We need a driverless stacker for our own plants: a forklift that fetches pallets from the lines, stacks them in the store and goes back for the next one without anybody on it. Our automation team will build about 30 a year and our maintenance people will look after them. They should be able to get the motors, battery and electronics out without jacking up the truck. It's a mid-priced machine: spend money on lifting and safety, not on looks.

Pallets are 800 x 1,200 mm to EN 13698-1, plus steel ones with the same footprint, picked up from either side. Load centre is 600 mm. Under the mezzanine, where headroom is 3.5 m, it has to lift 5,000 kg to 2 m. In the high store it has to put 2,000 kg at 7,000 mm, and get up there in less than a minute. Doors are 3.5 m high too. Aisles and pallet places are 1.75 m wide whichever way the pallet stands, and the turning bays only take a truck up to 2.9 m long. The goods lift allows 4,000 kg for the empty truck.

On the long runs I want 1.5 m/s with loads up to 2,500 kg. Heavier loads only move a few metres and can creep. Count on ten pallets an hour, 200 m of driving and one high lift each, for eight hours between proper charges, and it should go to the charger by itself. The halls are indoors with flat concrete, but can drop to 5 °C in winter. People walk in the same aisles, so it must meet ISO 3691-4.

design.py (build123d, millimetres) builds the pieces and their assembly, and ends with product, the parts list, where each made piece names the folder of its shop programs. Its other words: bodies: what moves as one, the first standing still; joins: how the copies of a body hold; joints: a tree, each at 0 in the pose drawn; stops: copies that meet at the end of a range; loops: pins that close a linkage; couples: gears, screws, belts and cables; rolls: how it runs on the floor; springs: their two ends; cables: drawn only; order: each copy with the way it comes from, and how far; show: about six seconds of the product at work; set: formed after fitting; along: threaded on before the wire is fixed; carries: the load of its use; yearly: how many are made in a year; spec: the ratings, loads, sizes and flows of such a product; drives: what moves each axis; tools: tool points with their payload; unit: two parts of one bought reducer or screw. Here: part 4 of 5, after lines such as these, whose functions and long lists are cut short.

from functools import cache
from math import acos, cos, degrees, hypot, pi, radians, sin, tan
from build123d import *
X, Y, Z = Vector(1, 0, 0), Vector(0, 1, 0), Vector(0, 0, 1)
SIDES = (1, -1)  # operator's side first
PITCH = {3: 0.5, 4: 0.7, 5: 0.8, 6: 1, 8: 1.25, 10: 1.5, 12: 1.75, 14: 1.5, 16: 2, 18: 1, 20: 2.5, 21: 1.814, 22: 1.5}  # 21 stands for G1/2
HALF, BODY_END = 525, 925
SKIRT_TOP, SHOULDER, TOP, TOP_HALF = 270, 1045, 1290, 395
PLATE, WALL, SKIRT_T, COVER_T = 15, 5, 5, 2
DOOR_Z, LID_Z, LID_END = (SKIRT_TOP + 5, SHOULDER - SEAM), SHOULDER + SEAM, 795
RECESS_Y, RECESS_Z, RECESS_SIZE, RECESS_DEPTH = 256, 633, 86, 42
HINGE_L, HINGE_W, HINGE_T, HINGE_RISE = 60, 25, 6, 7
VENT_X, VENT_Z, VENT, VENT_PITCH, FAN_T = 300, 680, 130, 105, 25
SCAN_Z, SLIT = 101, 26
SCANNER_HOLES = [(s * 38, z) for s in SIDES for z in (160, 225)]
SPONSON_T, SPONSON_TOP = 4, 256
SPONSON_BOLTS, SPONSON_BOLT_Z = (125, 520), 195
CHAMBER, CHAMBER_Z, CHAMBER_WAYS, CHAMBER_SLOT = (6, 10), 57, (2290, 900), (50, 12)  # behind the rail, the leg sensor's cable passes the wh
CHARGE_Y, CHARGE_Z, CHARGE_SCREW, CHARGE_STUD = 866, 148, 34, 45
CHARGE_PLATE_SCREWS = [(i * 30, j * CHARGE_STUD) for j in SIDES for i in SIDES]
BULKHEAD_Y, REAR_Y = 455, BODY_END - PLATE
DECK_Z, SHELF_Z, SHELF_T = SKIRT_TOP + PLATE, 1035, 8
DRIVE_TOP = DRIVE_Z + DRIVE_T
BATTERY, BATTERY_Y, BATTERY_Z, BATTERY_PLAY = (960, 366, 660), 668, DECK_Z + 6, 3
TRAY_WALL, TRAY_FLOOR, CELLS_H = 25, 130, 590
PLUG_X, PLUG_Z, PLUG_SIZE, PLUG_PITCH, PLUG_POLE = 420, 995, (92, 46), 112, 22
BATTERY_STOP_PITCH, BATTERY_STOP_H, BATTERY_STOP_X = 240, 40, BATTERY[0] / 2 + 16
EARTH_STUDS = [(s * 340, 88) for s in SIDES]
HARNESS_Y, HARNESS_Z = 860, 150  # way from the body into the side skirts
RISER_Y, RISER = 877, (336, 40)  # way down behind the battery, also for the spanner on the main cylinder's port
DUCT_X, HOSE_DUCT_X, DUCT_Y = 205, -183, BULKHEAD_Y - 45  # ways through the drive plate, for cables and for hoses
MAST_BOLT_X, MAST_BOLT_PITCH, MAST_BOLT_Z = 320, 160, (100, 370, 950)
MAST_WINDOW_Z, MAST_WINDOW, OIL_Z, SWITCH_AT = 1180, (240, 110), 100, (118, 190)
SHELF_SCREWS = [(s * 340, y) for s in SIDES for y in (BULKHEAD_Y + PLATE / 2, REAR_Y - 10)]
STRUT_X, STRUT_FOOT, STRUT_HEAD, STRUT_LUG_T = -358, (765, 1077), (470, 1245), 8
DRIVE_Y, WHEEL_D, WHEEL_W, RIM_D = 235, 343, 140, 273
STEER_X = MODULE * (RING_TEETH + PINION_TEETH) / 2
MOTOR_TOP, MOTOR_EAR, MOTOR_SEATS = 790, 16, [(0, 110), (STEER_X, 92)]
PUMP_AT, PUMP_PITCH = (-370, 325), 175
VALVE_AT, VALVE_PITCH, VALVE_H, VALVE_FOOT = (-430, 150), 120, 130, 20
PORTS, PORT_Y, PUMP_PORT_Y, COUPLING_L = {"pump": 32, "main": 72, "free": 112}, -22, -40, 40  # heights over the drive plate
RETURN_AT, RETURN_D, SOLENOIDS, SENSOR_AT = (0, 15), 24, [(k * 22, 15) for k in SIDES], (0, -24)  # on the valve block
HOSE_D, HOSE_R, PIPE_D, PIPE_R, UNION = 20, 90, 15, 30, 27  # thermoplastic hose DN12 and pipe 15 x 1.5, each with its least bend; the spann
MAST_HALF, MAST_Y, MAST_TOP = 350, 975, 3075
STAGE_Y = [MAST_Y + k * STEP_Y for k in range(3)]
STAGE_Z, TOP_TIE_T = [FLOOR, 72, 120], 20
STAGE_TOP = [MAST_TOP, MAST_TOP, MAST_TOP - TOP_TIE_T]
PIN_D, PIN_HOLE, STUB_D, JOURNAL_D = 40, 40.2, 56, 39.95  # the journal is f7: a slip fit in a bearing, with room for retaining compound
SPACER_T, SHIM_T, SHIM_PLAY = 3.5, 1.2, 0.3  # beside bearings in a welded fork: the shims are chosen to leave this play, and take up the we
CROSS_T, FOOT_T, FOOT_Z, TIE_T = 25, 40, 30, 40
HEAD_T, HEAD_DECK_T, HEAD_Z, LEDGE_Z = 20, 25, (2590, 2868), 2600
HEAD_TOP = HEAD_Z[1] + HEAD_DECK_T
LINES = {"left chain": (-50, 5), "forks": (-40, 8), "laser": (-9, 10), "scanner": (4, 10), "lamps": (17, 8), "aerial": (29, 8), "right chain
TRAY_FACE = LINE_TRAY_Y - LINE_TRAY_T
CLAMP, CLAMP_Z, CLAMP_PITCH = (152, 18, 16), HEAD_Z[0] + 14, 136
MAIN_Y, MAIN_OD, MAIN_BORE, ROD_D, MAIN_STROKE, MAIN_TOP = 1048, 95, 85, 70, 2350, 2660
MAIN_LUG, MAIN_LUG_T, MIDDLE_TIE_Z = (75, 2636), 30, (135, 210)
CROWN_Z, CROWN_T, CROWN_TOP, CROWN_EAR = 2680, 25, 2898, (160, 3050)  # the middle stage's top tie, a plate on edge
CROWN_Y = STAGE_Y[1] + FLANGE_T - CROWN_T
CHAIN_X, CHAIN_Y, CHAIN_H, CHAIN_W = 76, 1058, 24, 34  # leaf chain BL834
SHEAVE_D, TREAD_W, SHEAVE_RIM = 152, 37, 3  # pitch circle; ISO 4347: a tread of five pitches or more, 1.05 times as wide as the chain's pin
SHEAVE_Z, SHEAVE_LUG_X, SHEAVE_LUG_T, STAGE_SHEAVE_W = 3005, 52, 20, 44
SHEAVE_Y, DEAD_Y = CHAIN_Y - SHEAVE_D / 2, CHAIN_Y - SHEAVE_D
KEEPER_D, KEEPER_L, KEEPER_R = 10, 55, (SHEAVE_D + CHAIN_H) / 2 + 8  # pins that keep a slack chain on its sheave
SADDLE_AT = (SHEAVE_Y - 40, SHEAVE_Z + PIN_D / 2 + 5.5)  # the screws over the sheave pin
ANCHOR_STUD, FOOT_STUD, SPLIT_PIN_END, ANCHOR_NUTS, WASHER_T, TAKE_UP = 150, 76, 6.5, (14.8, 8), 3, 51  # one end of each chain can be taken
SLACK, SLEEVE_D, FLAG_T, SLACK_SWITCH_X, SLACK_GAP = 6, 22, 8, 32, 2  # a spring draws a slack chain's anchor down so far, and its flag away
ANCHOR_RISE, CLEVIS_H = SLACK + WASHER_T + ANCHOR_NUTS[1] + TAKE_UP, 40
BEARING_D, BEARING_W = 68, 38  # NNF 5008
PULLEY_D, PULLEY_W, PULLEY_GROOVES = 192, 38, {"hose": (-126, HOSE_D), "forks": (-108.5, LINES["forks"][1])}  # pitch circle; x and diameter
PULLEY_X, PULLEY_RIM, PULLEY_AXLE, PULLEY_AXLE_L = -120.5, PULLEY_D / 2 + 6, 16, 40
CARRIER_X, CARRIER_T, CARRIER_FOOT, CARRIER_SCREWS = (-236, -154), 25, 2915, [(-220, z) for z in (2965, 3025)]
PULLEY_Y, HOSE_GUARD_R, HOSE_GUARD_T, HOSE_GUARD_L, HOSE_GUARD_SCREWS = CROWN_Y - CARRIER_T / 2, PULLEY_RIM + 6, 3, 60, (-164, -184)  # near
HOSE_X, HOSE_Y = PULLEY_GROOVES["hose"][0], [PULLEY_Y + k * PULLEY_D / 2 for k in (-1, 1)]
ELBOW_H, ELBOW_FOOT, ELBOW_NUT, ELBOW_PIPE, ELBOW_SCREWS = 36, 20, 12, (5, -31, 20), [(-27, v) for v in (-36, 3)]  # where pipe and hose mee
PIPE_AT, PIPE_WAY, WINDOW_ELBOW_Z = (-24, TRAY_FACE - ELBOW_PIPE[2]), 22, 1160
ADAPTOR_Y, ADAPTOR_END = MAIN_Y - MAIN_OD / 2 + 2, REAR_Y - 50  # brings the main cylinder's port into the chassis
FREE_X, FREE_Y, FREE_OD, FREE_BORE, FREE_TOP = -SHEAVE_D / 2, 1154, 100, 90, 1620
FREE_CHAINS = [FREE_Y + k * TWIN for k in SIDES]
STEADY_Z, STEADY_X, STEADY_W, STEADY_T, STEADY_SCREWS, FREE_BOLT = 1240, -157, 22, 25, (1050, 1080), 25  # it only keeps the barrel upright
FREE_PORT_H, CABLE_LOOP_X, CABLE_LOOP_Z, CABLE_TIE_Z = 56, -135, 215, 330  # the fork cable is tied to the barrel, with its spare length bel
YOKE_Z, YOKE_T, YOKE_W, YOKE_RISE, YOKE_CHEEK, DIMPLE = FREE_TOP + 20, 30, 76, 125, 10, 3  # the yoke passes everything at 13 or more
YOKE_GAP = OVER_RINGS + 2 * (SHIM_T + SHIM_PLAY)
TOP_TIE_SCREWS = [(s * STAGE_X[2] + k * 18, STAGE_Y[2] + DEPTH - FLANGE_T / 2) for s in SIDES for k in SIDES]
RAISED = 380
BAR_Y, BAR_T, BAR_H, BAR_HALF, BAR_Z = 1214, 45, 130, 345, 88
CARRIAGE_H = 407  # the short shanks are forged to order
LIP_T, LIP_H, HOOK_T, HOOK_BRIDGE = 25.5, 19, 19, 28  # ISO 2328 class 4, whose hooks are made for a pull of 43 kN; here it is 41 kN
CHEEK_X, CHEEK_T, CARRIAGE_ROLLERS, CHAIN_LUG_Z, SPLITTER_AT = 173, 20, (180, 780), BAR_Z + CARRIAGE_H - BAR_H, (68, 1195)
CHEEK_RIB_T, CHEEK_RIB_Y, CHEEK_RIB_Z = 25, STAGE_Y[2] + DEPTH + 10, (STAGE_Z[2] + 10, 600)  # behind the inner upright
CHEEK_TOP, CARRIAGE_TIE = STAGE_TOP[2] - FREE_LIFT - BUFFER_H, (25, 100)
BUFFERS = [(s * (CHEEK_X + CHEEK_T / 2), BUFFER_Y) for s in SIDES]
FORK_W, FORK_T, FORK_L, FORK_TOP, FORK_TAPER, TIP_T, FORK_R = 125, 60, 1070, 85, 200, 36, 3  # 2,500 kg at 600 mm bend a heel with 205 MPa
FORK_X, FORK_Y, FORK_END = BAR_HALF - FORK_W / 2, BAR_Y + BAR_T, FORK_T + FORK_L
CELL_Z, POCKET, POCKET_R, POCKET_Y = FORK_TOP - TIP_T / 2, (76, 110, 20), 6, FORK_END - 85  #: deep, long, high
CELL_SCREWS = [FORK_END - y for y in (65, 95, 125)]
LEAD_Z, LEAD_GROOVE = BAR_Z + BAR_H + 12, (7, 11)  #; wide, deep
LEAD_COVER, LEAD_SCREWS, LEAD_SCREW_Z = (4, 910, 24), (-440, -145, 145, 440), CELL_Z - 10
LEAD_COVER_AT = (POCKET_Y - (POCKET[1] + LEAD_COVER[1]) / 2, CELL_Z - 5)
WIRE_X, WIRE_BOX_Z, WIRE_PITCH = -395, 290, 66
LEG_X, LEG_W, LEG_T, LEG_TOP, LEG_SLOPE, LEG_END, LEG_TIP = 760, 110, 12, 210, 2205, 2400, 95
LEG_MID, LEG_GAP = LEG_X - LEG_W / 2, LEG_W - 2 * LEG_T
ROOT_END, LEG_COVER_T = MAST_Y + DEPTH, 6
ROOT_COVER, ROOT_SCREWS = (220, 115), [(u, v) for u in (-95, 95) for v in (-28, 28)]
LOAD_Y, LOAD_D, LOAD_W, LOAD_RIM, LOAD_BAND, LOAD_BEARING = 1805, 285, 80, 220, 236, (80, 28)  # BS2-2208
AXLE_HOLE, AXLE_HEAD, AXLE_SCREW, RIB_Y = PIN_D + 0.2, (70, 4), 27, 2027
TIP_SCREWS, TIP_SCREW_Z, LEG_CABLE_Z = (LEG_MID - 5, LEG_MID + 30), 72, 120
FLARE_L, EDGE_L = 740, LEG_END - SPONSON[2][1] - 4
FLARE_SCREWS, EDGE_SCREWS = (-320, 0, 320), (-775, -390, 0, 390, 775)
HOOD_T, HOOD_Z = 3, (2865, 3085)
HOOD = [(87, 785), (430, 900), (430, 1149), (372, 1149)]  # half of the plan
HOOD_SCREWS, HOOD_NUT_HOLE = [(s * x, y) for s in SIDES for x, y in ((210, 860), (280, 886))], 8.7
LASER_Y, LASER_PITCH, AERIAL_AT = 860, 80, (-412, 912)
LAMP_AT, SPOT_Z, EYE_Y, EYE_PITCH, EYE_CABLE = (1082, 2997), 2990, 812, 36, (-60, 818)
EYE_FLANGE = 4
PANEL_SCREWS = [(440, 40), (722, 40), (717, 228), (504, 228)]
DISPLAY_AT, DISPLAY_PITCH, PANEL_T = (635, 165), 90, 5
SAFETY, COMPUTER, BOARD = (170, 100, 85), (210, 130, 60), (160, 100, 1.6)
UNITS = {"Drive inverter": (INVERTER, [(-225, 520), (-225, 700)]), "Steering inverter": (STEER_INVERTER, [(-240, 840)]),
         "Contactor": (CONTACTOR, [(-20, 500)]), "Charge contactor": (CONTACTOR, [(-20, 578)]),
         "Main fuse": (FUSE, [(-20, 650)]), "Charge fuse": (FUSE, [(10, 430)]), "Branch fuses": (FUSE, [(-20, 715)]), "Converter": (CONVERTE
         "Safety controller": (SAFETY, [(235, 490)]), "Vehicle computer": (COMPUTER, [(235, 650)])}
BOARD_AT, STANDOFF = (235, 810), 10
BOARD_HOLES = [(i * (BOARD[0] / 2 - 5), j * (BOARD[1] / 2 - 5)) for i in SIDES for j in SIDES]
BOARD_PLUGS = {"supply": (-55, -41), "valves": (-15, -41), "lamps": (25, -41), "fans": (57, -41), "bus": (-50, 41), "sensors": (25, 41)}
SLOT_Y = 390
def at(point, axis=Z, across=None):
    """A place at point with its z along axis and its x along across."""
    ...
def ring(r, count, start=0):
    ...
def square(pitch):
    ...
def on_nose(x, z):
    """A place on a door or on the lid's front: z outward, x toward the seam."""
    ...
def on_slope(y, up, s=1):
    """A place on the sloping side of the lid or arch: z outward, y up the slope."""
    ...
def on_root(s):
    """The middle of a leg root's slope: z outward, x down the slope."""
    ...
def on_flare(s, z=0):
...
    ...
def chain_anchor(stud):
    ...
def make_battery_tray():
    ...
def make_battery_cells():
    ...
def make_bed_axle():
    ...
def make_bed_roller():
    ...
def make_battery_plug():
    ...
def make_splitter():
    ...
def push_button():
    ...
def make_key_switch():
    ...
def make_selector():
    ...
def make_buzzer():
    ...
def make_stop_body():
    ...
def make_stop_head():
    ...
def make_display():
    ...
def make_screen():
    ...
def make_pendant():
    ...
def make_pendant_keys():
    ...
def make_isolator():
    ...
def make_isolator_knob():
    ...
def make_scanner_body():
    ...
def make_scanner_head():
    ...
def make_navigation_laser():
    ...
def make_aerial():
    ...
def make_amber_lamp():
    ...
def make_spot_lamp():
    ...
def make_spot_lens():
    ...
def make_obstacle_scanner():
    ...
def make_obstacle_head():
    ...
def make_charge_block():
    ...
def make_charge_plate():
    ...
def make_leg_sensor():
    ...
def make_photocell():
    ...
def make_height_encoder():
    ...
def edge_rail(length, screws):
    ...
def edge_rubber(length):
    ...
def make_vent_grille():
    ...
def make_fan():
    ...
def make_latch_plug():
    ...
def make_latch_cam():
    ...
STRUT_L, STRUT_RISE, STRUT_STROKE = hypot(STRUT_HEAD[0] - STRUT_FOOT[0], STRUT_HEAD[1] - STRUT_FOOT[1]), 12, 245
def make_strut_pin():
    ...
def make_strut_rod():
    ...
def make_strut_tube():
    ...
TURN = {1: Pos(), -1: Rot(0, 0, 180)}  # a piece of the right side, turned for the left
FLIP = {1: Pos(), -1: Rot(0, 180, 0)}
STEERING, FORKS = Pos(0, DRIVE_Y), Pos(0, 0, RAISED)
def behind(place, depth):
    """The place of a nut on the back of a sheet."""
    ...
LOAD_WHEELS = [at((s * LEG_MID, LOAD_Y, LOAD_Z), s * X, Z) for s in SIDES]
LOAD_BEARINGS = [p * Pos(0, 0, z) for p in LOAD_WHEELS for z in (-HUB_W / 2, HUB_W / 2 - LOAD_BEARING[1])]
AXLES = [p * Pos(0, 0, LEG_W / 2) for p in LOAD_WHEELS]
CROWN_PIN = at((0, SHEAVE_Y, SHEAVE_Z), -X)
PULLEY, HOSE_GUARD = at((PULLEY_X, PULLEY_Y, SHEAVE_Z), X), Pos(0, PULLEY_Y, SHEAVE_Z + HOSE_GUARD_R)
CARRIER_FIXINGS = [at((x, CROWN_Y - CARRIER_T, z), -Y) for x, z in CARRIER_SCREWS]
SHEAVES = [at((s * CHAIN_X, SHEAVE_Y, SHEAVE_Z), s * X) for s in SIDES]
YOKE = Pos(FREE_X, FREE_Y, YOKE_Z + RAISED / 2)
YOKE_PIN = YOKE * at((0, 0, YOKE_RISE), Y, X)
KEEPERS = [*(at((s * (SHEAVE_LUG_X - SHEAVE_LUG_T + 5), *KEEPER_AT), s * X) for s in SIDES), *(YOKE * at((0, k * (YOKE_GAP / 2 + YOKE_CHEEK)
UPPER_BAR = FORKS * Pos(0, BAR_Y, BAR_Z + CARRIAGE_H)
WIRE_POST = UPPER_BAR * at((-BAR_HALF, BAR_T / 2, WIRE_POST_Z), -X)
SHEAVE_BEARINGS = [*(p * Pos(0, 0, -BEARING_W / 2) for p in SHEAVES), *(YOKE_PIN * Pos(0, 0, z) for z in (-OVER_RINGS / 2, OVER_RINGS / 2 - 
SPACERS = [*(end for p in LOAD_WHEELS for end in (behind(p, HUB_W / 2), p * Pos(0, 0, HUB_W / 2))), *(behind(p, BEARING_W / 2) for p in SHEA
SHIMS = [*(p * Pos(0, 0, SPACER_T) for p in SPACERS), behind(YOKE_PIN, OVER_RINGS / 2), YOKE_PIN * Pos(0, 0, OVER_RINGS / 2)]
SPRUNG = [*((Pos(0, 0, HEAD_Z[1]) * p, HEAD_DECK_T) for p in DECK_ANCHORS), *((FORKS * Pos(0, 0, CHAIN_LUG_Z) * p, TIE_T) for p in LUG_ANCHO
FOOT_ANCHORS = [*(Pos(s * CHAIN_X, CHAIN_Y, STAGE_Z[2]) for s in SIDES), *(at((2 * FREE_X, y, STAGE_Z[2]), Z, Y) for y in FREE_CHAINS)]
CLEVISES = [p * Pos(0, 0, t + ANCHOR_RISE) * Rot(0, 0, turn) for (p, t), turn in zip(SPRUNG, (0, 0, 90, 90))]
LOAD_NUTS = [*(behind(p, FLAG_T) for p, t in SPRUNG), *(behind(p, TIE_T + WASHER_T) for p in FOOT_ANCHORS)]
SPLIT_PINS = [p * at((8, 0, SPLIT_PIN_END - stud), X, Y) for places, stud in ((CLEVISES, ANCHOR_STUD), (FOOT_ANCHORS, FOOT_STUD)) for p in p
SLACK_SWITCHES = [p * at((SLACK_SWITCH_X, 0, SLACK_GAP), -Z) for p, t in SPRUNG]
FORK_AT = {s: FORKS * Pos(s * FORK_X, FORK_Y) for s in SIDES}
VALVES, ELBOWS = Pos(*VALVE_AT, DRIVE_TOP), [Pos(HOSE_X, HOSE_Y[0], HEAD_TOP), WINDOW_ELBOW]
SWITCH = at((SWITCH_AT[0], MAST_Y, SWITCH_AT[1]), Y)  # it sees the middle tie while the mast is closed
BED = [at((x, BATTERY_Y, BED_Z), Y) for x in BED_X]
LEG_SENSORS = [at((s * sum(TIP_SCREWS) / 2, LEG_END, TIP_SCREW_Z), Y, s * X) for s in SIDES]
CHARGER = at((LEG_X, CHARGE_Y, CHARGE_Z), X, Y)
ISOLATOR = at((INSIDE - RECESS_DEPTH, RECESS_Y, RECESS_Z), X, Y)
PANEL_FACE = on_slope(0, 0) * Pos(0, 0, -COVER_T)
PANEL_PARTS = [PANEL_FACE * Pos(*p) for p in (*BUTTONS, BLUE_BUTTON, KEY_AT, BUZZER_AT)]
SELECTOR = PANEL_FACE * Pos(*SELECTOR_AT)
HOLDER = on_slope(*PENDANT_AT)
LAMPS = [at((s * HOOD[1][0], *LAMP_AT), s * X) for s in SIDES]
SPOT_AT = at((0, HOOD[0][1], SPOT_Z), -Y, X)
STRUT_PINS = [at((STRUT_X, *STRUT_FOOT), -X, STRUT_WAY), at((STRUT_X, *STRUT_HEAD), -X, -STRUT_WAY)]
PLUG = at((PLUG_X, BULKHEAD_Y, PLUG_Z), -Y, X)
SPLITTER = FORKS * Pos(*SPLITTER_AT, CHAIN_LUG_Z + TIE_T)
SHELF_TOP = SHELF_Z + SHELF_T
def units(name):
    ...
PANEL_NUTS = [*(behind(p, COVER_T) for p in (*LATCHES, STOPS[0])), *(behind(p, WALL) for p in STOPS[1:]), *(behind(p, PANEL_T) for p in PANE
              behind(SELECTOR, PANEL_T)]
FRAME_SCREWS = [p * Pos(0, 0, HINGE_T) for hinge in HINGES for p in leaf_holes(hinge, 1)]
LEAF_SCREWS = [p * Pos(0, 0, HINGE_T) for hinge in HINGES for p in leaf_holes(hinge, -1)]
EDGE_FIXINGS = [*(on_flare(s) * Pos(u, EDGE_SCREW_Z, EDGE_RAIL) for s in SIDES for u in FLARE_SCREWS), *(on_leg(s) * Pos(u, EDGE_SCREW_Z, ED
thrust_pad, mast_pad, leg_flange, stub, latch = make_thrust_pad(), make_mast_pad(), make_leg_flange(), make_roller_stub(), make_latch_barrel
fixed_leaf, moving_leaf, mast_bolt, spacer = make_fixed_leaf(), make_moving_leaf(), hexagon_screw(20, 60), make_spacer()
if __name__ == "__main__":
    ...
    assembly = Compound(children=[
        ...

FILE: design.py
        *[on_root(s) * Pos(*p, COVER_T) * button_screw(5, 10) for s in SIDES for p in ROOT_SCREWS],  # Root screw
        *[p * make_load_hub() for p in LOAD_WHEELS],  # Load hub
        *[p * Pos(0, 0, -LOAD_W / 2) * collar(LOAD_RIM, LOAD_BAND, LOAD_W) for p in LOAD_WHEELS],  # Tyre band
        *[p * tyre(LOAD_BAND, LOAD_D, LOAD_W, 2) for p in LOAD_WHEELS],  # Load tyre
        *[p * inner_ring(28, LOAD_BEARING[1]) for p in LOAD_BEARINGS],  # Wheel bearing inner ring
        *[p * outer_ring(28, *LOAD_BEARING) for p in LOAD_BEARINGS],  # Wheel bearing outer ring
        *[p * spacer for p in SPACERS],  # Spacer
        *[p * collar(PIN_D + 0.2, 50, SHIM_T) for p in SHIMS],  # Bearing shim
        *[p * make_load_axle() for p in AXLES],  # Load axle
        *[p * Pos(k * AXLE_SCREW, 0, AXLE_HEAD[1]) * button_screw(5, 16) for p in AXLES for k in SIDES],  # Axle screw
        *[at((s * MAST_BOLT_X, MAST_Y - 5, MAST_BOLT_Z[0]), -Y) * collar(0, 16, 40) for s in SIDES],  # Mast dowel
        *[at((x, REAR_Y, z), -Y) * mast_bolt for x, z in MAST_BOLTS],  # Mast bolt

        Pos(0, STAGE_Y[1]) * make_middle_tie(),  # Middle tie-1
        Pos(0, CROWN_Y) * make_crown(),  # Crown-1
        Pos(0, 0, CROWN_Z) * make_ram_seat(),  # Ram seat-1
        *[Pos(s * (SHEAVE_LUG_X - SHEAVE_LUG_T / 2), 0) * make_sheave_lug() for s in SIDES],  # Sheave lug
        *[at((s * (SHEAVE_LUG_X - SHEAVE_LUG_T / 2), *SADDLE_AT), -Y) * hexagon_screw(10, 50) for s in SIDES],  # Saddle screw
        *[p * collar(0, KEEPER_D, KEEPER_L) for p in KEEPERS],  # Chain keeper
        CROWN_PIN * make_sheave_pin(),  # Sheave pin-1
        *[p * make_stage_sheave() for p in SHEAVES],  # Stage sheave
        *[p * inner_ring(25.5, BEARING_W) for p in SHEAVE_BEARINGS],  # Sheave bearing inner ring
        *[p * outer_ring(25.5, BEARING_D, BEARING_W) for p in SHEAVE_BEARINGS],  # Sheave bearing outer ring
        Pos(0, PULLEY_Y) * make_pulley_carrier(),  # Pulley carrier-1
        *[p * collar(10.5, 20, 2) for p in CARRIER_FIXINGS],  # Carrier washer
        *[p * Pos(0, 0, 2) * cap_screw(10, 50) for p in CARRIER_FIXINGS],  # Carrier screw
        PULLEY * make_hose_pulley(),  # Hose pulley-1
        PULLEY * Pos(0, 0, CARRIER_X[1] - PULLEY_X) * make_shoulder_screw(),  # Pulley axle-1
        HOSE_GUARD * make_hose_guard(),  # Hose guard-1
        *[HOSE_GUARD * Pos(x, 0, HOSE_GUARD_T) * button_screw(6, 12) for x in HOSE_GUARD_SCREWS],  # Guard screw
        Pos(0, MAIN_Y, MAIN_Z) * make_main_barrel(),  # Main barrel-1
        Pos(0, MAIN_Y, MAIN_Z) * make_main_ram(),  # Main ram-1
        at((0, ADAPTOR_Y, OIL_Z), -Y) * make_port_adaptor(),  # Port adaptor-1
        Pos(0, MAIN_Y, CROWN_Z + CROWN_T) * cap_screw(16, 55),  # Crown screw-1
        *[at((s * MAIN_LUG[0], MAST_Y + MAIN_LUG_T, MAIN_LUG[1]), Y) * cap_screw(12, 50) for s in SIDES],  # Barrel screw

        Pos(0, 0, STAGE_Z[2] - TIE_T) * make_inner_foot(),  # Inner foot-1
        Pos(0, 0, STEADY_Z) * make_steady(),  # Steady-1
        Pos(0, 0, STAGE_TOP[2]) * make_top_tie(),  # Top tie-1
        *[Pos(*p, MAST_TOP) * cap_screw(10, 40) for p in TOP_TIE_SCREWS],  # Top tie screw
        *[Pos(*p, STAGE_TOP[2]) * make_buffer() for p in BUFFERS],  # Buffer
        Pos(FREE_X, FREE_Y, STAGE_Z[2]) * make_free_barrel(),  # Free barrel-1
        Pos(FREE_X, FREE_Y, STAGE_Z[2] + RAISED / 2) * make_free_ram(),  # Free ram-1
        *[at((FREE_X + k * FREE_BOLT, FREE_Y, STAGE_Z[2] - TIE_T), -Z) * cap_screw(12, 60) for k in SIDES],  # Foot screw
        *[Pos(STEADY_X, y, STEADY_Z + 30) * cap_screw(10, 55) for y in STEADY_SCREWS],  # Steady screw
        YOKE * make_yoke_base(),  # Yoke base-1
        *[YOKE * Pos(0, k * (YOKE_GAP + YOKE_CHEEK) / 2) * make_yoke_cheek() for k in SIDES],  # Yoke cheek
        YOKE * Pos(0, 0, YOKE_T) * cap_screw(16, 55),  # Yoke screw-1
        YOKE_PIN * make_yoke_pin(),  # Yoke pin-1
        *[YOKE_PIN * at((DIMPLE - PIN_D / 2 - 20, 0, k * (YOKE_GAP + YOKE_CHEEK) / 2), -X) * set_screw(5, 20) for k in SIDES],  # Yoke pin screw
        YOKE_PIN * make_twin_sheave(),  # Twin sheave-1
        *[p * chain_anchor(ANCHOR_STUD) for p in CLEVISES],  # Chain anchor
        *[p * Pos(0, 0, t + SLACK + WASHER_T) * nut(16, 24, ANCHOR_NUTS[1]) for p, t in SPRUNG],  # Stop nut
        *[p * make_deck_sleeve() for p, t in SPRUNG[:2]],  # Deck sleeve
        *[p * make_lug_sleeve() for p, t in SPRUNG[2:]],  # Lug sleeve
        *[p * make_anchor_spring() for p, t in SPRUNG],  # Anchor spring
        *[p * Pos(0, 0, -FLAG_T) * make_anchor_flag() for p, t in SPRUNG],  # Anchor flag
        *[p * chain_anchor(FOOT_STUD) for p in FOOT_ANCHORS],  # Foot anchor
        *[behind(p, TIE_T) * collar(17, 30, WASHER_T) for p in FOOT_ANCHORS],  # Anchor washer
        *[p * nut(16, 24, ANCHOR_NUTS[0]) for p in LOAD_NUTS],  # Anchor nut
        *[p * Pos(0, 0, ANCHOR_NUTS[0]) * nut(16, 24, ANCHOR_NUTS[1]) for p in LOAD_NUTS],  # Anchor lock nut
        *[p * split_pin() for p in SPLIT_PINS],  # Split pin

        *[p * make_carriage_bar() for p in (UPPER_BAR, FORKS * Pos(0, BAR_Y, BAR_Z) * FLIP[-1])],  # Carriage bar
        *[FORKS * Pos(s * (CHEEK_X + CHEEK_T / 2), 0) * make_carriage_cheek() for s in SIDES],  # Carriage cheek
        *[FORKS * Pos(s * (CHEEK_X + CHEEK_T + CHEEK_RIB_T / 2), 0) * make_cheek_rib() for s in SIDES],  # Cheek rib
        FORKS * Pos(0, FORK_Y - CARRIAGE_TIE[0], CHEEK_TOP) * make_carriage_tie(),  # Carriage tie-1
        FORKS * Pos(0, 0, CHAIN_LUG_Z) * make_chain_lug(),  # Chain lug-1
        SPLITTER * make_splitter(),  # Splitter-1
        SPLITTER * Pos(0, 0, 20) * cap_screw(5, 30),  # Splitter screw-1
        FORK_AT[1] * fork(1),  # Right fork-1
        FORK_AT[-1] * fork(-1),  # Left fork-1
        *[FORK_AT[s] * Pos(0, -LIP_T / 2, BAR_Z + CARRIAGE_H + HOOK_BRIDGE) * button_screw(10, 45) for s in SIDES],  # Fork lock
        *[FORK_AT[s] * Pos(0, POCKET_Y, CELL_Z) * FLIP[s] * make_photocell() for s in SIDES],  # Photocell
        *[FORK_AT[s] * Pos(0, y, FORK_TOP) * sunk_screw(5, 20) for s in SIDES for y in CELL_SCREWS],  # Photocell screw
        *[FORK_AT[s] * Pos(-s * FORK_W / 2, LEAD_COVER_AT[0]) * TURN[s] * make_lead_cover() for s in SIDES],  # Lead cover
        *[FORK_AT[s] * at(p, -s * X) * Pos(0, 0, LEAD_COVER[0]) * sunk_screw(4, 12) for s in SIDES for p in lead_screws(s)],  # Lead cover screw
        WIRE_POST * Pos(0, 0, 45) * cap_screw(8, 60),  # Wire post-1
        WIRE_POST * nut(8, 13, 6.8),  # Post nut-1
        Pos(WIRE_X, ROOT_END, WIRE_BOX_Z) * make_height_encoder(),  # Height encoder-1
        *[at((WIRE_X + k * WIRE_PITCH / 2, ROOT_END + 6, WIRE_BOX_Z), Y) * cap_screw(5, 16) for k in SIDES],  # Encoder screw

        Pos() * make_hood(),  # Hood-1
        Pos(0, 0, HEAD_TOP) * make_hood_floor(),  # Hood floor-1
        Pos(0, 0, HOOD_Z[1] - HOOD_T) * make_hood_roof(),  # Hood roof-1
        *[Pos(*p, HEAD_TOP + HOOD_T) * make_clinch_nut() for p in HOOD_SCREWS],  # Hood nut
        *[at((*p, HEAD_Z[1]), -Z) * cap_screw(6, 35) for p in HOOD_SCREWS],  # Hood screw
        Pos(0, LASER_Y, HOOD_Z[1] - HOOD_T) * make_navigation_laser(),  # Navigation laser-1
        *[Pos(x, LASER_Y + y, HOOD_Z[1]) * button_screw(5, 10) for x, y in square(LASER_PITCH)],  # Laser screw
        Pos(*AERIAL_AT, HOOD_Z[1]) * make_aerial(),  # Aerial-1
        behind(Pos(*AERIAL_AT, HOOD_Z[1]), HOOD_T) * nut(12, 18, 6),  # Aerial nut-1
        *[p * make_amber_lamp() for p in LAMPS],  # Amber lamp

        SPOT_AT * make_spot_lamp(),  # Spot lamp-1
        SPOT_AT * make_spot_lens(),  # Spot lens-1
        behind(SPOT_AT, HOOD_T) * lock_nut(8, 13, 6.8, 9.2),  # Spot nut-1
        Pos(0, EYE_Y, HEAD_Z[1]) * make_obstacle_scanner(),  # Obstacle scanner-1
        at((0, EYE_Y - 44, HEAD_Z[1] - 110), -Y) * make_obstacle_head(),  # Obstacle scanner head-1
        *[Pos(s * EYE_PITCH / 2, EYE_Y, HEAD_TOP) * cap_screw(5, 40) for s in SIDES],  # Obstacle screw
        *[behind(Pos(s * EYE_PITCH / 2, EYE_Y, HEAD_Z[1]), EYE_FLANGE) * lock_nut(5, 8, 4.7, 6.2) for s in SIDES],  # Obstacle nut

        Pos(0, FACE_Y) * make_scanner_body(),  # Floor scanner-1
        Pos(0, FACE_Y - 46, SCAN_Z) * make_scanner_head(),  # Floor scanner head-1
        *[at((x, FACE_Y + SKIRT_T, z), Y) * button_screw(5, 12) for x, z in SCANNER_HOLES],  # Scanner screw
        Pos() * make_right_skirt(),  # Right skirt-1
        Pos() * make_left_skirt(),  # Left skirt-1
        *[Pos(0, 0, SPONSON_TOP - SPONSON_T / 2) * FLIP[s] * make_skirt_top() for s in SIDES],  # Skirt top
        *[Pos(s * (HALF + WALL / 2), 0) * make_skirt_hanger() for s in SIDES],  # Skirt hanger
        *[at((s * (HALF + WALL), y, SPONSON_BOLT_Z), s * X) * cap_screw(10, 25) for s in SIDES for y in SPONSON_BOLTS],  # Skirt bolt
        *[on_flare(s) * edge_rail(FLARE_L, FLARE_SCREWS) for s in SIDES],  # Short edge rail
        *[on_flare(s) * edge_rubber(FLARE_L) for s in SIDES],  # Short contact edge
        *[on_leg(s) * edge_rail(EDGE_L, EDGE_SCREWS) for s in SIDES],  # Long edge rail
        *[on_leg(s) * edge_rubber(EDGE_L) for s in SIDES],  # Long contact edge
        *[p * button_screw(4, 12) for p in EDGE_FIXINGS],  # Edge screw
        CHARGER * make_charge_block(),  # Charging block-1
        *[CHARGER * Pos(0, k * CHARGE_STUD) * make_charge_plate() for k in SIDES],  # Charging plate
        *[CHARGER * Pos(*p, 21) * sunk_screw(4, 12) for p in CHARGE_PLATE_SCREWS],  # Contact screw
        *[CHARGER * Pos(k * CHARGE_SCREW, 0, 11) * cap_screw(6, 25) for k in SIDES],  # Charging screw
        *[behind(CHARGER * Pos(k * CHARGE_SCREW, 0), SPONSON_T) * lock_nut(6, 10, 5.2, 7) for k in SIDES],  # Charging nut
        *[p * make_leg_sensor() for p in LEG_SENSORS],  # Leg sensor
        *[at((s * x, LEG_END + 40, TIP_SCREW_Z), Y) * cap_screw(6, 50) for s in SIDES for x in TIP_SCREWS],  # Leg sensor screw

        *[p * make_bed_axle() for p in BED],  # Bed axle
        *[p * make_bed_roller() for p in BED],  # Bed roller
        Pos(0, BATTERY_Y, BATTERY_Z) * make_battery_tray(),  # Battery tray-1
        Pos(0, BATTERY_Y, BATTERY_Z) * make_battery_cells(),  # Battery cells-1
        *[Pos(s * BATTERY_STOP_X, BATTERY_Y, DECK_Z) * make_battery_stop() for s in SIDES],  # Battery stop
        *[Pos(*p, DECK_Z + BATTERY_STOP_H) * cap_screw(10, 55) for p in BATTERY_SCREWS],  # Battery screw
        PLUG * make_battery_plug(),  # Battery plug-1
        *[PLUG * Pos(k * PLUG_PITCH / 2, 0, 6) * cap_screw(6, 16) for k in SIDES],  # Plug screw
        ISOLATOR * make_isolator(),  # Isolator-1
        ISOLATOR * make_isolator_knob(),  # Isolator knob-1
        Pos(0, 0, SHELF_Z) * make_electrical_plate(),  # Electrical plate-1
        *[Pos(*p, SHELF_TOP) * cap_screw(6, 16) for p in SHELF_SCREWS],  # Plate screw
        *units("Drive inverter"),  # Drive inverter
        *units("Steering inverter"),  # Steering inverter
        *units("Contactor"),  # Contactor
        *units("Charge contactor"),  # Charge contactor
        *units("Main fuse"),  # Main fuse
        *units("Charge fuse"),  # Charge fuse
        *units("Branch fuses"),  # Branch fuses
        *units("Converter"),  # Converter
        *units("Safety controller"),  # Safety controller
        *units("Vehicle computer"),  # Vehicle computer
        *[Pos(*p, SHELF_TOP + 6) * cap_screw(5, 12) for p in UNIT_SCREWS],  # Unit screw
        *[Pos(*BOARD_AT, SHELF_TOP) * Pos(*p) * make_standoff() for p in BOARD_HOLES],  # Standoff
        Pos(*BOARD_AT, SHELF_TOP + STANDOFF) * make_io_board(),  # IO board-1
        *[Pos(*BOARD_AT, SHELF_TOP + STANDOFF + BOARD[2]) * Pos(*p) * cap_screw(3, 6) for p in BOARD_HOLES],  # Board screw

        Pos() * make_right_door(),  # Right door-1
        Pos() * make_left_door(),  # Left door-1
        Pos() * make_door_lip(),  # Door lip-1
        *[Pos(s * (HALF - COVER_T / 2), 0) * make_hatch() for s in SIDES],  # Hatch
        Pos() * make_lid(),  # Lid-1
        Pos(STRUT_X, 0) * make_lid_lug(),  # Lid lug-1
        *[p * fixed_leaf for p in HINGES],  # Fixed leaf
        *[p * moving_leaf for p in HINGES],  # Moving leaf
        *[p * sunk_screw(5, 12) for p in FRAME_SCREWS],  # Frame screw
        *[p * sunk_screw(5, 16) for p in LEAF_SCREWS],  # Leaf screw
        *[behind(p, HINGE_T + COVER_T) * lock_nut(5, 8, 4.7, 6.2) for p in LEAF_SCREWS],  # Leaf nut
        *[p * latch for p in LATCHES],  # Latch barrel
        *[p * make_latch_plug() for p in LATCHES],  # Latch plug
        *[p * make_latch_cam() for p in LATCHES],  # Latch cam
        *[p * TURN[-s] * make_vent_grille() for s, p in zip(SIDES, VENTS)],  # Vent grille
        *[behind(p, COVER_T) * make_fan() for p in VENTS],  # Fan
        *[behind(p * Pos(*q), COVER_T + FAN_T) * cap_screw(4, 35) for p in VENTS for q in square(VENT_PITCH)],  # Fan screw
        *[p * button_screw(5, 12) for p in (*EARTHS, *(Pos(*q, DRIVE_TOP) for q in EARTH_STUDS))],  # Earth screw
        *[behind(p, COVER_T) * lock_nut(5, 8, 4.7, 6.2) for p in EARTHS],  # Earth nut
        *[p * make_strut_pin() for p in STRUT_PINS],  # Strut pin
        STRUT_PINS[0] * Pos(0, 0, STRUT_RISE) * make_strut_rod(),  # Gas spring rod-1
        STRUT_PINS[1] * Pos(0, 0, STRUT_RISE) * make_strut_tube(),  # Gas spring tube-1
        *[p * make_stop_body() for p in STOPS],  # Stop button
        *[p * make_stop_head() for p in STOPS],  # Stop head
        PANEL_FACE * make_panel_plate(),  # Panel plate-1
        *[on_slope(*p) * button_screw(4, 8) for p in PANEL_SCREWS],  # Panel screw
        PANEL_FACE * Pos(*DISPLAY_AT) * make_display(),  # Display-1
        PANEL_FACE * Pos(*DISPLAY_AT) * make_screen(),  # Screen-1
        *[behind(PANEL_FACE * Pos(DISPLAY_AT[0] + k * DISPLAY_PITCH / 2, DISPLAY_AT[1]), PANEL_T) * button_screw(4, 12) for k in SIDES],  # Display screw
        *[p * push_button() for p in PANEL_PARTS[:3]],  # Push button
        PANEL_PARTS[3] * push_button(),  # Reset button-1
        PANEL_PARTS[4] * make_key_switch(),  # Key switch-1
        PANEL_PARTS[5] * make_buzzer(),  # Buzzer-1
        SELECTOR * make_selector(),  # Selector-1
        *[p * nut(22, 27, 5) for p in PANEL_NUTS],  # Panel nut
        GROMMETS[0] * grommet(WALL),  # Arch grommet-1
        *[p * grommet(HOOD_T) for p in (GROMMETS[1], Pos(*EYE_CABLE, HEAD_TOP + HOOD_T))],  # Hood grommet
        HOLDER * make_pendant_holder(),  # Pendant holder-1
        *[HOLDER * Pos(0, k * 35, COVER_T) * button_screw(5, 8) for k in SIDES],  # Holder screw
        HOLDER * Pos(0, 0, COVER_T) * make_pendant(),  # Pendant-1
        HOLDER * Pos(0, 0, COVER_T) * make_pendant_keys(),  # Pendant keys-1
    ])


# ================================================================ chains, hoses and cables
def cable(d, finish, *route):
    """A cable through rounded corners (x, y, z), or (x, y, z, radius) on a sheave; a body's name in the route holds for the corners after it."""
    body, corners = "frame", []
    for item in route:
        if isinstance(item, str):
            body = item
        else:
            x, y, z, radius, *_ = (*(item.position if isinstance(item, Location) else item), 3.5 * d)
            corners.append((body, Vector(x, y, z), radius))
    ways = [(b[1] - a[1]).normalized() for a, b in zip(corners, corners[1:])]
    points = [(*corners[0][:2], ways[0])]
    for (body, corner, radius), come, go in zip(corners[1:], ways, ways[1:]):
        half = radians(come.get_angle(go) / 2)
        middle = corner + (go - come) * radius * tan(half / 2) / (2 * cos(half))
        points += [(body, corner - come * radius * tan(half), come), (body, middle, (come + go).normalized()), (body, corner + go * radius * tan(half), go)]
    points.append((*corners[-1][:2], ways[-1]))
    kept = [p for p, following in zip(points, points[1:]) if (following[1] - p[1]).length > 1] + points[-1:]
    return {"d": d, "finish": finish, "through": [[body, [round(c, 2) for c in point], [round(c, 4) for c in way]] for body, point, way in kept]}


def terminal(name, u, z, k=0):
    """The last two corners of a cable: down from the height z onto a unit's terminal, u from the middle of the row."""
    size, places = UNITS[name]
    x, y = places[k][0] + u, places[k][1] - size[1] / 2 + 17
    return [(x, y, z), (x, y, SHELF_TOP + size[2])]


def plug(name, u, z):
    """The same, onto a plug of the board."""
    x, y = BOARD_AT[0] + BOARD_PLUGS[name][0] + u, BOARD_AT[1] + BOARD_PLUGS[name][1]
    return [(x, y, z), (x, y, SHELF_TOP + STANDOFF + BOARD[2] + 10)]


def link(d, finish, start, end):
    return cable(d, finish, *start[::-1], *end)


def over_crown(x, y, pitch):
    return ["middle stage", *((x, y + k * pitch / 2, SHEAVE_Z + pitch / 2, pitch / 2) for k in (-1, 1)), "inner stage"]


def over_yoke(y):
    return ["free ram", *((x, y, YOKE_PIN.position.Z + SHEAVE_D / 2, SHEAVE_D / 2) for x in (2 * FREE_X, 0))]


def up_mast(line):
    """From the window in the rear plate, up the tray, and through its notch and the clamp behind the head plate, to the corner where it turns over the deck."""
    x, d = LINES[line]
    front, back = TRAY_FACE - d / 2, MAST_Y + CLAMP[1] / 2
    return [(x, front, MAST_WINDOW_Z + 75), (x, front, HEAD_Z[0] - 35), (x, back, HEAD_Z[0] - 8), (x, back, CLAMP_Z + 20), (x, MAST_Y + d / 2, CLAMP_Z + 55), (x, MAST_Y + d / 2, OVER_DECK, 3 * d + 1)]


def to_mast(line, end, *route):
    """A sleeved cable from a terminal up the mast."""
    x, d = LINES[line]
    return cable(d, SLEEVED, *end[::-1], (x, RISER_Y - 40, end[0][2]), (x, RISER_Y + 10, MAST_WINDOW_Z), *up_mast(line), *route)


def from_valves(port, x, z, end_x):
    """A hose from a port of the valve block, down through the drive plate, and back under the battery to end_x."""
    y, high = VALVE_AT[1] + PORT_Y, DRIVE_TOP + PORTS[port]
    return [(VALVE_END, y, high), *((*p, HOSE_R) for p in ((x, y, high), (x, DUCT_Y, high), (x, DUCT_Y, z), (x, 560, z), (end_x, 720, z)))]


def from_skirt(s, dy, dz, x, end):
    """From a side skirt, under the battery and up behind it."""
    return [(s * 580, HARNESS_Y + dy, HARNESS_Z + dz), (s * 440, HARNESS_Y + dy, HARNESS_Z + dz), (s * x, 630 + x, HARNESS_Z + dz), (s * x, RISER_Y, HARNESS_Z + dz), (s * x, RISER_Y, end[0][2]), *end]


def by_hinge(x, end):
    """From the lid, in a loop past its hinge."""
    return [(x, LID_END - 110, TOP - 20), "frame", (x, LID_END + 30, TOP - 45), (x + 70, LID_END + 30, end[0][2]), *end]


def rear(place, *depths):
    return [place * Pos(0, 0, -depth) for depth in depths]


PLUS, MINUS, PHASE, WIRE, SLEEVED = "red rubber", "black rubber", "orange rubber", "grey plastic", "#c8ccd0 plastic"
BRAID, PIPE, CHAIN, EARTH = "stainless steel", "zinc steel", "blackened steel", "#70a828 plastic"
INVERTERS, SAFE, BRAIN = "Drive inverter", "Safety controller", "Vehicle computer"
VALVE_END, FORK_CABLE_X, CELLS_TOP, OVER_DECK = VALVE_AT[0] + 50 + COUPLING_L, PULLEY_GROOVES["forks"][0], BATTERY_Z + CELLS_H, HEAD_TOP + 33
LEAD_X, LUG_TOP, POLE_X = FORK_X - FORK_W / 2 + 7.5, RAISED + CHAIN_LUG_Z + TIE_T, PLUG_X + PLUG_POLE
PIPE_ENDS, HOSE_ENDS = [(p * Pos(*ELBOW_PIPE) * Pos(COUPLING_L, 0)).position for p in ELBOWS], [(p * Pos(0, 0, ELBOW_H + ELBOW_NUT)).position for p in ELBOWS]
CHAIN_ENDS, SWITCH_PLUGS = [p * Pos(0, 0, CLEVIS_H) for p in (*CLEVISES, *FOOT_ANCHORS)], [(p * Pos(0, 0, -56)).position for p in SLACK_SWITCHES]
SPOT_BACK = [(HOOD[0][1] + dy, SPOT_Z - 26) for dy in (-15, 60)]
CABLES = [
    *(cable(CHAIN_H, CHAIN, f"anchor {k + 1}", CHAIN_ENDS[k], *over_crown(s * CHAIN_X, SHEAVE_Y, SHEAVE_D), CHAIN_ENDS[k + 4]) for k, s in enumerate(SIDES)),
    *(cable(CHAIN_H, CHAIN, "inner stage", CHAIN_ENDS[k + 4], *over_yoke(y), f"anchor {k + 1}", CHAIN_ENDS[k]) for k, y in enumerate(FREE_CHAINS, 2)),
    # Oil, HVLP 32. A steel pipe 15 x 1.5 from the pump to the valves
    cable(PIPE_D, PIPE, (PUMP_AT[0] + 100 + COUPLING_L, PUMP_AT[1] + PUMP_PORT_Y, DRIVE_TOP + PORTS["pump"]),
          *((x, y, DRIVE_TOP + PORTS["pump"]) for x, y in ((-160, PUMP_AT[1] + PUMP_PORT_Y), (-160, VALVE_AT[1] + PORT_Y), (VALVE_END, VALVE_AT[1] + PORT_Y)))),
    # Two thermoplastic hoses DN12 for 245 bar, least bend radius 80, join chassis and mast: to the main cylinder's adaptor, and with a 90 degree end to the elbow in the rear window
    cable(HOSE_D, MINUS, *from_valves("main", HOSE_DUCT_X - 12, OIL_Z, 0), (0, ADAPTOR_END, OIL_Z)),
    cable(HOSE_D, MINUS, *from_valves("free", HOSE_DUCT_X + 12, 170, HOSE_ENDS[1].X), (HOSE_ENDS[1].X, RISER_Y, 170, HOSE_R), (HOSE_ENDS[1].X, RISER_Y, WINDOW_ELBOW_Z, PIPE_R), HOSE_ENDS[1]),
    # A pipe with two bends at its top is lowered through deck and ledge to that elbow; the same kind of hose goes on over the pulley to the free cylinder.
    # At 35 l/min this feed loses 5 bar at 20 C and 12 bar at 5 C, and the main ram needs 17 bar more than the free one
    cable(PIPE_D, PIPE, PIPE_ENDS[1], *((PIPE_AT[0], y, PIPE_ENDS[0].Z, PIPE_R) for y in (PIPE_AT[1], PIPE_ENDS[0].Y)), PIPE_ENDS[0]),
    cable(HOSE_D, MINUS, HOSE_ENDS[0], *over_crown(HOSE_X, PULLEY_Y, PULLEY_D), (HOSE_X, HOSE_Y[1], STAGE_Z[2] + FREE_PORT_H)),
    # 48 V: battery, plug, isolator, fuse, contactor, inverters and back
    *(cable(d, finish, (x, y, CELLS_TOP), (x, y, PLUG_Z), (x, BULKHEAD_Y + PLATE + 40, PLUG_Z)) for d, finish, x, y in ((20, PLUS, POLE_X, 600), (20, MINUS, PLUG_X - PLUG_POLE, 728), (6, WIRE, PLUG_X, 660))),
    cable(20, PLUS, (POLE_X, BULKHEAD_Y - 30, PLUG_Z), (POLE_X, RECESS_Y + 15, PLUG_Z), (POLE_X, RECESS_Y + 15, RECESS_Z + 30)),
    cable(20, PLUS, (POLE_X, RECESS_Y + 35, RECESS_Z), (POLE_X, SLOT_Y, RECESS_Z), (POLE_X, SLOT_Y, 800), (275, SLOT_Y, 930), (275, SLOT_Y, 1210), *terminal("Main fuse", 33, 1210)),
    link(20, PLUS, terminal("Main fuse", -33, 1210), terminal("Contactor", 18, 1210)),
    *(link(16, PLUS, terminal("Contactor", u, z), terminal(INVERTERS, -5, z, k)) for k, u, z in ((0, -20, 1205), (1, -3, 1230))),
    cable(20, MINUS, (PLUG_X - PLUG_POLE, BULKHEAD_Y - 30, PLUG_Z), (PLUG_X - PLUG_POLE, 335, PLUG_Z), (PLUG_X - PLUG_POLE, 335, 1175), *terminal(INVERTERS, -30, 1245)),
    link(16, MINUS, terminal(INVERTERS, -50, 1180), terminal(INVERTERS, -50, 1180, 1)),
    link(8, PLUS, terminal("Contactor", -11, 1175), terminal("Branch fuses", 8, 1175)), link(8, PLUS, terminal("Branch fuses", -6, 1140), terminal("Steering inverter", -20, 1140)),
    link(8, MINUS, terminal(INVERTERS, -28, 1155, 1), terminal("Steering inverter", -35, 1155)),
    link(6, PLUS, terminal("Main fuse", -3, 1108), terminal("Branch fuses", -24, 1108)), link(6, PLUS, terminal("Branch fuses", -36, 1118), terminal("Converter", -45, 1118)),
    link(6, MINUS, terminal("Converter", -54, 1275), terminal(INVERTERS, -62, 1275)),
    link(14, PLUS, terminal("Charge contactor", 26, 1245), terminal("Charge fuse", 33, 1245)), link(14, PLUS, terminal("Charge fuse", -33, 1262), terminal("Main fuse", -14, 1262)),
    *(cable(14, finish, *((x, CHARGE_Y, CHARGE_Z + k * CHARGE_STUD) for x in (LEG_X - 24, LEG_X - 80)), *from_skirt(1, 0, 9 * k, x, end))
      for finish, k, x, end in ((PLUS, 1, 82, terminal("Charge contactor", 8, 1215)), (MINUS, -1, 100, terminal(INVERTERS, -70, 1255, 1)))),
    # Motors: pump, traction, steering
    *(cable(14, PHASE, (x, 450, SHELF_TOP + 69), (x, SLOT_Y, SHELF_TOP + 69), (x, SLOT_Y, 1000), (x - 92, PUMP_AT[1], 935), (x - 92, PUMP_AT[1], DRIVE_TOP + 395)) for x in (-296, -278, -260)),
    *(cable(11, PHASE, *terminal(INVERTERS, u, 1175, 1)[::-1], (u - 225, SLOT_Y, 1175), (u - 225, SLOT_Y, 900), (u - 58, DRIVE_Y + 130, 810), (u - 58, DRIVE_Y + 130, 755)) for u in (44, 58, 72)),
    cable(10, PHASE, *terminal("Steering inverter", 35, 1240)[::-1], (STEER_X + 20, SLOT_Y, 1240), (STEER_X + 20, SLOT_Y, 880), (STEER_X + 20, DRIVE_Y + 70, 820), (STEER_X + 20, DRIVE_Y + 70, DRIVE_TOP + 280)),
    # Encoders, brake, valves, pressure sensor and mast switch
    cable(6, WIRE, (0, DRIVE_Y + 44, MOTOR_TOP + 90), (0, 340, MOTOR_TOP + 90), (104, SLOT_Y, 960), (104, SLOT_Y, 1168), *terminal(SAFE, -62, 1168)),
    cable(6, WIRE, *(VALVES * Pos(*SENSOR_AT, z) for z in (VALVE_H + 68, 260)), (-230, 190, 800), (-200, SLOT_Y, 960), (-200, SLOT_Y, 1274), *terminal(SAFE, -23, 1274)),
    cable(5, WIRE, SWITCH * Pos(0, 0, -59), (SWITCH_AT[0], RISER_Y, SWITCH_AT[1]), (SWITCH_AT[0], RISER_Y, 1200), *terminal(SAFE, -15, 1200)),
    cable(6, WIRE, (0, DRIVE_Y + 44, MOTOR_TOP + 84), (0, 340, MOTOR_TOP + 84), (-100, SLOT_Y, 960), (-100, SLOT_Y, 1155), *terminal(INVERTERS, 24, 1155, 1)),
    cable(6, WIRE, (STEER_X, DRIVE_Y + 44, DRIVE_TOP + 322), (STEER_X, SLOT_Y, DRIVE_TOP + 322), (STEER_X, SLOT_Y, 1155), *terminal(SAFE, -3, 1155)),
    cable(6, WIRE, (54, DRIVE_Y + 72, MOTOR_TOP + 35), (116, SLOT_Y, MOTOR_TOP + 35), (116, SLOT_Y, 1155), *terminal(SAFE, -58, 1155)),
    *(cable(6, WIRE, *(VALVES * Pos(*p, z) for z in (VALVE_H + 55, 230 - 6 * k)), (-230, 200, 770 - 6 * k), (-215 + 5 * k, SLOT_Y, 940), (-215 + 5 * k, SLOT_Y, 1265), *end)
      for k, p, end in zip(SIDES, SOLENOIDS, (terminal(SAFE, -53, 1265), plug("valves", -5, 1265)))),
    link(5, WIRE, plug("valves", 5, 1180), terminal(SAFE, -43, 1180)),
    cable(1.2, BRAID, (WIRE_X, BAR_Y + BAR_T / 2, WIRE_BOX_Z + 50), "carriage", (WIRE_X, BAR_Y + BAR_T / 2, WIRE_POST.position.Z - 6.5)),
    cable(6, WIRE, (WIRE_X, ROOT_END, WIRE_BOX_Z), (WIRE_X, 1060, WIRE_BOX_Z), *((8 - LEG_MID, y, LEG_CABLE_Z) for y in (1030, 900)), *from_skirt(-1, 0, 10, 110, terminal(SAFE, -7, 1165))),
    # 24 V, and the bus from unit to unit
    *(link(7, WIRE, terminal("Converter", u, end[0][2]), end) for u, end in ((10, terminal(SAFE, -48, 1188)), (25, terminal(BRAIN, -60, 1135)), (45, plug("supply", 0, 1125)))),
    link(5, WIRE, terminal(BRAIN, -45, 1130), plug("bus", 0, 1130)), link(5, WIRE, terminal(BRAIN, -30, 1150), terminal(SAFE, -38, 1145)),
    cable(6, WIRE, (PLUG_X, BULKHEAD_Y - 30, PLUG_Z), (PLUG_X, 385, PLUG_Z), (PLUG_X, 385, 1145), *terminal(BRAIN, 40, 1145)),
    link(7, WIRE, terminal(SAFE, -28, 1165), terminal(INVERTERS, 24, 1165)), *(link(5, WIRE, terminal(SAFE, u, z), terminal(name, v, z)) for name, u, v, z in (("Contactor", -19, 26, 1160), ("Charge contactor", -33, -20, 1153))),
    link(7, WIRE, terminal(INVERTERS, 12, 1145), terminal(INVERTERS, 12, 1145, 1)), link(7, WIRE, terminal(INVERTERS, 34, 1142, 1), terminal("Steering inverter", 5, 1142)),
    # Floor scanner, contact edges, leg sensors and fans
    cable(8, WIRE, (0, FACE_Y, 200), (0, -15, 200), (330, 40, 200), (DUCT_X, DUCT_Y, 300), (DUCT_X, DUCT_Y, 900), (DUCT_X, SLOT_Y, 980), (DUCT_X, SLOT_Y, 1170), *terminal(SAFE, -11, 1170)),
    *(cable(4, MINUS, *rear(place, 0, 40), *from_skirt(s, -15, dz, x, terminal(SAFE, u + 3 * s, 1190 + dz))) for s in SIDES
      for place, dz, x, u in ((on_leg(s, 50) * Pos(s * (EDGE_SCREWS[0] + 30), 0), -5, 130, 10), (on_flare(s, 50) * Pos(s * (FLARE_L / 2 - 80), 0), 5, 140, 22))),
    *(cable(5, WIRE, *rear(place, 0, 50), *((s * x, y, CHAMBER_Z) for x, y in ((LEG_X - 25, CHAMBER_WAYS[0] + 24), (LEG_X + 3, CHAMBER_WAYS[0] - 14), (LEG_X + 3, CHAMBER_WAYS[1] + 12), (LEG_X - 35, CHAMBER_WAYS[1] - 22))),
            *from_skirt(s, 15, 0, 155, terminal(SAFE, 34 + 3 * s, 1185))) for s, place in zip(SIDES, LEG_SENSORS)),
    *(cable(4, MINUS, door, *(vent * Pos(u, 0, -20) for u in (-60, -185)), "frame", (s * 495, 190, 780), (s * 495, 330, 960), (s * 385, 420, 1120), (s * 300, 560, 1243), *plug("fans", 3 * s, 1243))
      for s, vent, door in zip(SIDES, VENTS, ("right door", "left door"))),
    # Bonding straps of the doors, against static
    *(cable(3, EARTH, door, *rear(stud, 11, 30), on_nose(s * 430, 480) * Pos(0, 0, -24), "frame", (s * 455, 80, 530), (x, y, DRIVE_TOP + 22), (x, y, DRIVE_TOP + 3))
      for s, stud, door, (x, y) in zip(SIDES, EARTHS, ("right door", "left door"), EARTH_STUDS)),
    # Stop buttons, panel and pendant
    cable(6, WIRE, "lid", *rear(STOPS[0], 47, 80), (-40, 330, TOP - 20), *by_hinge(60, terminal(SAFE, 44, 1228))),
    *(cable(6, WIRE, *rear(place, 47, 80), *terminal(SAFE, u, 1237)) for place, u in zip(STOPS[1:], (58, 51))),
    cable(7, WIRE, "lid", *rear(PANEL_FACE * Pos(*DISPLAY_AT), 20, 70), *by_hinge(250, terminal(BRAIN, 60, 1160))),
    *(cable(3, MINUS, "lid", *rear(place, depth, 62), *rear(PANEL_FACE * Pos(*DISPLAY_AT) * Pos(*p), 62, 20))
      for place, depth, p in zip((*PANEL_PARTS, SELECTOR), (42, 42, 42, 42, 42, 30, 42), ring(6, 7, 200))),
    cable(4, MINUS, *(HOLDER * Pos(*p) for p in ((20, -65, 24), (20, -108, 24), (50, -95, 50), (50, -66, 32), (50, -66, -30))), (400, 860, 1140), *terminal(BRAIN, 75, 1140)),
    # Up the mast in bright sleeves: the stage chains' slack switches, laser, obstacle scanner, lamps, aerial and the carriage's sensors
    *(to_mast(line, terminal(SAFE, u, 1205), end + Y * 6) for line, u, end in zip(("right chain", "left chain"), (28, 16), SWITCH_PLUGS)),
    to_mast("laser", terminal(BRAIN, -12, 1160), *((LINES["laser"][0], LASER_Y, z) for z in (OVER_DECK, HOOD_Z[1] - HOOD_T - 80))),
    to_mast("scanner", terminal(SAFE, 2, 1175), (LINES["scanner"][0], EYE_CABLE[1], 2940), (*EYE_CABLE, 2940), (*EYE_CABLE, 2790), (-26, EYE_CABLE[1] - 12, 2790)),
    to_mast("lamps", plug("lamps", 0, 1140), (LINES["lamps"][0], 860, OVER_DECK), (170, 860, 2960), (382, 925, LAMP_AT[1] - 5), (382, LAMP_AT[0], LAMP_AT[1] - 5), (HOOD[1][0] - 14, LAMP_AT[0], LAMP_AT[1] - 5)),
    *(cable(5, MINUS, *((s * x, LAMP_AT[0], LAMP_AT[1] + 5) for x in (HOOD[1][0] - 14, 390)), (s * 390, 915, LAMP_AT[1] + 5), *((s * 2.8, *p) for p in SPOT_BACK[::-1])) for s in SIDES),
    to_mast("aerial", terminal(BRAIN, 10, 1150), (LINES["aerial"][0], 845, OVER_DECK + 25), (-150, 845, 2985), (*AERIAL_AT, 2985), (*AERIAL_AT, HOOD_Z[1] - 16)),
    to_mast("forks", plug("sensors", 0, 1135), *((x, HOSE_Y[0], OVER_DECK + 4) for x in (PIPE_AT[0], FORK_CABLE_X)), *over_crown(FORK_CABLE_X, PULLEY_Y, PULLEY_D),
            (FORK_CABLE_X, HOSE_Y[1], CABLE_LOOP_Z, 40), (CABLE_LOOP_X, FREE_Y, CABLE_LOOP_Z, 40), (CABLE_LOOP_X, FREE_Y, CABLE_TIE_Z + 20), *over_yoke(FREE_Y), "carriage",
            (0, FREE_Y, LUG_TOP + 190), (SPLITTER_AT[0] + 11, FREE_Y, LUG_TOP + 130), *((SPLITTER_AT[0] + 11, SPLITTER_AT[1], LUG_TOP + dz) for dz in (70, 20))),
    link(4, WIRE, plug("sensors", 8, 1150), terminal(SAFE, 62, 1150)),
    *(cable(5, MINUS, "carriage", end + Z * 8, end + Z * 36, *((SPLITTER_AT[0] - 11, SPLITTER_AT[1] + 6 * k, LUG_TOP + dz) for dz in (54, 20))) for k, end in zip(SIDES, SWITCH_PLUGS[2:])),

    # Down to the lower bar and along it, and in each fork's groove, potted in the shank and covered in the blade
    *(cable(5, MINUS, "carriage", *((SPLITTER_AT[0] + dx, SPLITTER_AT[1] + 4 * s, LUG_TOP + 10) for dx in (17, 52 + 4 * s)), (SPLITTER_AT[0] + 52 + 4 * s, SPLITTER_AT[1] + 4 * s, RAISED + LEAD_Z),
            *((x, y, RAISED + LEAD_Z) for x, y in ((SPLITTER_AT[0] + 52 + 4 * s, FORK_Y - 22), (s * LEAD_X, FORK_Y - 22), (s * LEAD_X, FORK_Y + FORK_T / 2))),
            *((s * LEAD_X, FORK_Y + y, RAISED + CELL_Z) for y in (FORK_T / 2, POCKET_Y - POCKET[1] / 2 + POCKET_R))) for s in SIDES),
]

# ================================================================ the product
RED, GREY, BLACK, ZINC = "#8c1c22 paint", "#343a3c paint", "black plastic", "zinc steel"
S355, S235, DC01, C45, CRMO, ALU, POM = "structural steel S355", "mild steel S235", "steel DC01", "steel C45", "alloy steel 42CrMo4", "aluminium 5052-H32", "acetal (POM)"


def made(material, finish, *names):
    return {name: {"folder": name.lower().replace(" ", "_"), "material": material, "finish": finish} for name in names}


def bought(name, finish, grams, material="steel", threads=()):
    return {"bought": name, "finish": finish, "grams": grams, "material": material, **({"threads": list(threads)} if threads else {})}


def thread(d, points, axis, length, male=False):
    return [{"male": male, "d": d, "pitch": PITCH[d], "from": list(Vector(p)), "to": list(Vector(p) + axis * length)} for p in points]


def copies(name, *numbers):
    return [f"{name}-{k}" for k in numbers]


def run(name, first, last):
    return copies(name, *range(first, last + 1))


def one(*names):
    return [f"{name}-1" for name in names]


def joined(how, piece, *others):
    return [[piece, other, how] for other in others]


def put(names, way=None, travel=150):
    """A step of the assembly; way is a direction, or a place whose z gives it."""
    way = way.z_axis.direction if isinstance(way, Location) else way
    return {"put": [names] if isinstance(names, str) else names, **({} if way is None else {"from": list(way), "travel": travel})}


def fed(names, *moves):
    """A step whose way in is several straight moves, listed from its place outward."""
    return put(names) | {"path": [list(move) for move in moves]}


def group(name, *steps):
    return {"group": name, "steps": list(steps)}


def hinge(name, on, moves, place, span=None, **more):
    return {"name": name, "type": "hinge", "on": on, "moves": moves, "at": list(place.position), "axis": list(place.z_axis.direction), **({"range": span} if span else {}), **more}


def slide(name, on, moves, point, way, span, **more):
    return {"name": name, "type": "slide", "on": on, "moves": moves, "at": list(point), "axis": list(way), "range": span, **more}


def pin_of(place):
    """The axis about which a hinge at place opens."""
    return place * at((0, HINGE_RISE, 0), -Z)


STEM = thread(22, [(0, 0)], -Z, 14, male=True)
TRACTION_MOTOR = "AC induction traction motor 48 V 6 kW with 80 N m spring brake and two-channel safety encoder with a second output"
GEARBOX = "spur-bevel wheel gearbox 30:1, 25 kN wheel load, 1500 N m driving, 2400 N m braking"
STEERING_MOTOR = "steering gear motor 48 V 0.8 kW, planetary 70:1, with two-channel absolute encoder"
SLEWING_RING = "four-point slewing bearing, sealed, outer teeth m4 z96"
PUMP = "hydraulic pump unit 48 V 12 kW, gear pump 35 l/min, 250 bar"
VALVE_BLOCK = "tank-top lift valve block 24 V: check, seat and proportional lowering valves, manual emergency lowering valve, relief valve at 230 bar, sensor port"
MAIN_CYLINDER, FREE_CYLINDER = "hydraulic lift cylinder 85/70 x 2350, 250 bar, cushioned, burst valve", "hydraulic lift cylinder 90/70 x 1108, 250 bar, cushioned, burst valve"
SECTION = "hot-rolled mast section I 154 x 68, weldable, yield 500 MPa, fine-straightened to 0.3 mm/m, as its stockist saws, notches and bores it: "
FORK = "forged sensor fork 125 x 60 x 1070 for 2,500 kg at 600 mm, hooks of ISO 2328 class 4 set 410 apart: "
MAST_ROLLER, BED_ROLLER = "mast guide roller bearing 40 x 113.2 x 28, sealed", "heavy conveyor roller 60 x 300, axle 20, 500 kg"
LOAD_TYRE, SAFETY_SWITCH = "press-on tyre 285 x 80, polyurethane 70 Shore D cast on a steel band, bored 220 H7", "inductive safety switch M18 x 1, 24 V, two channels, range 5 mm"
BATTERY_NAME = "sealed lithium iron phosphate traction battery 48 V 545 Ah with protection (BMS), thermistors, fuse and CAN, in a counterweight tray"
LATCH, HINGE = "quarter-turn latch M22, grip 32, cam 65, with its own friction brake", "surface hinge 50 x 60, zinc, with 100 degree stop"
STRUT, STOP = "gas spring with eyes 8/18, stroke 250, length 585, 300 N", "emergency stop switch M22, 34 mm mushroom on a yellow collar, 2 NC"
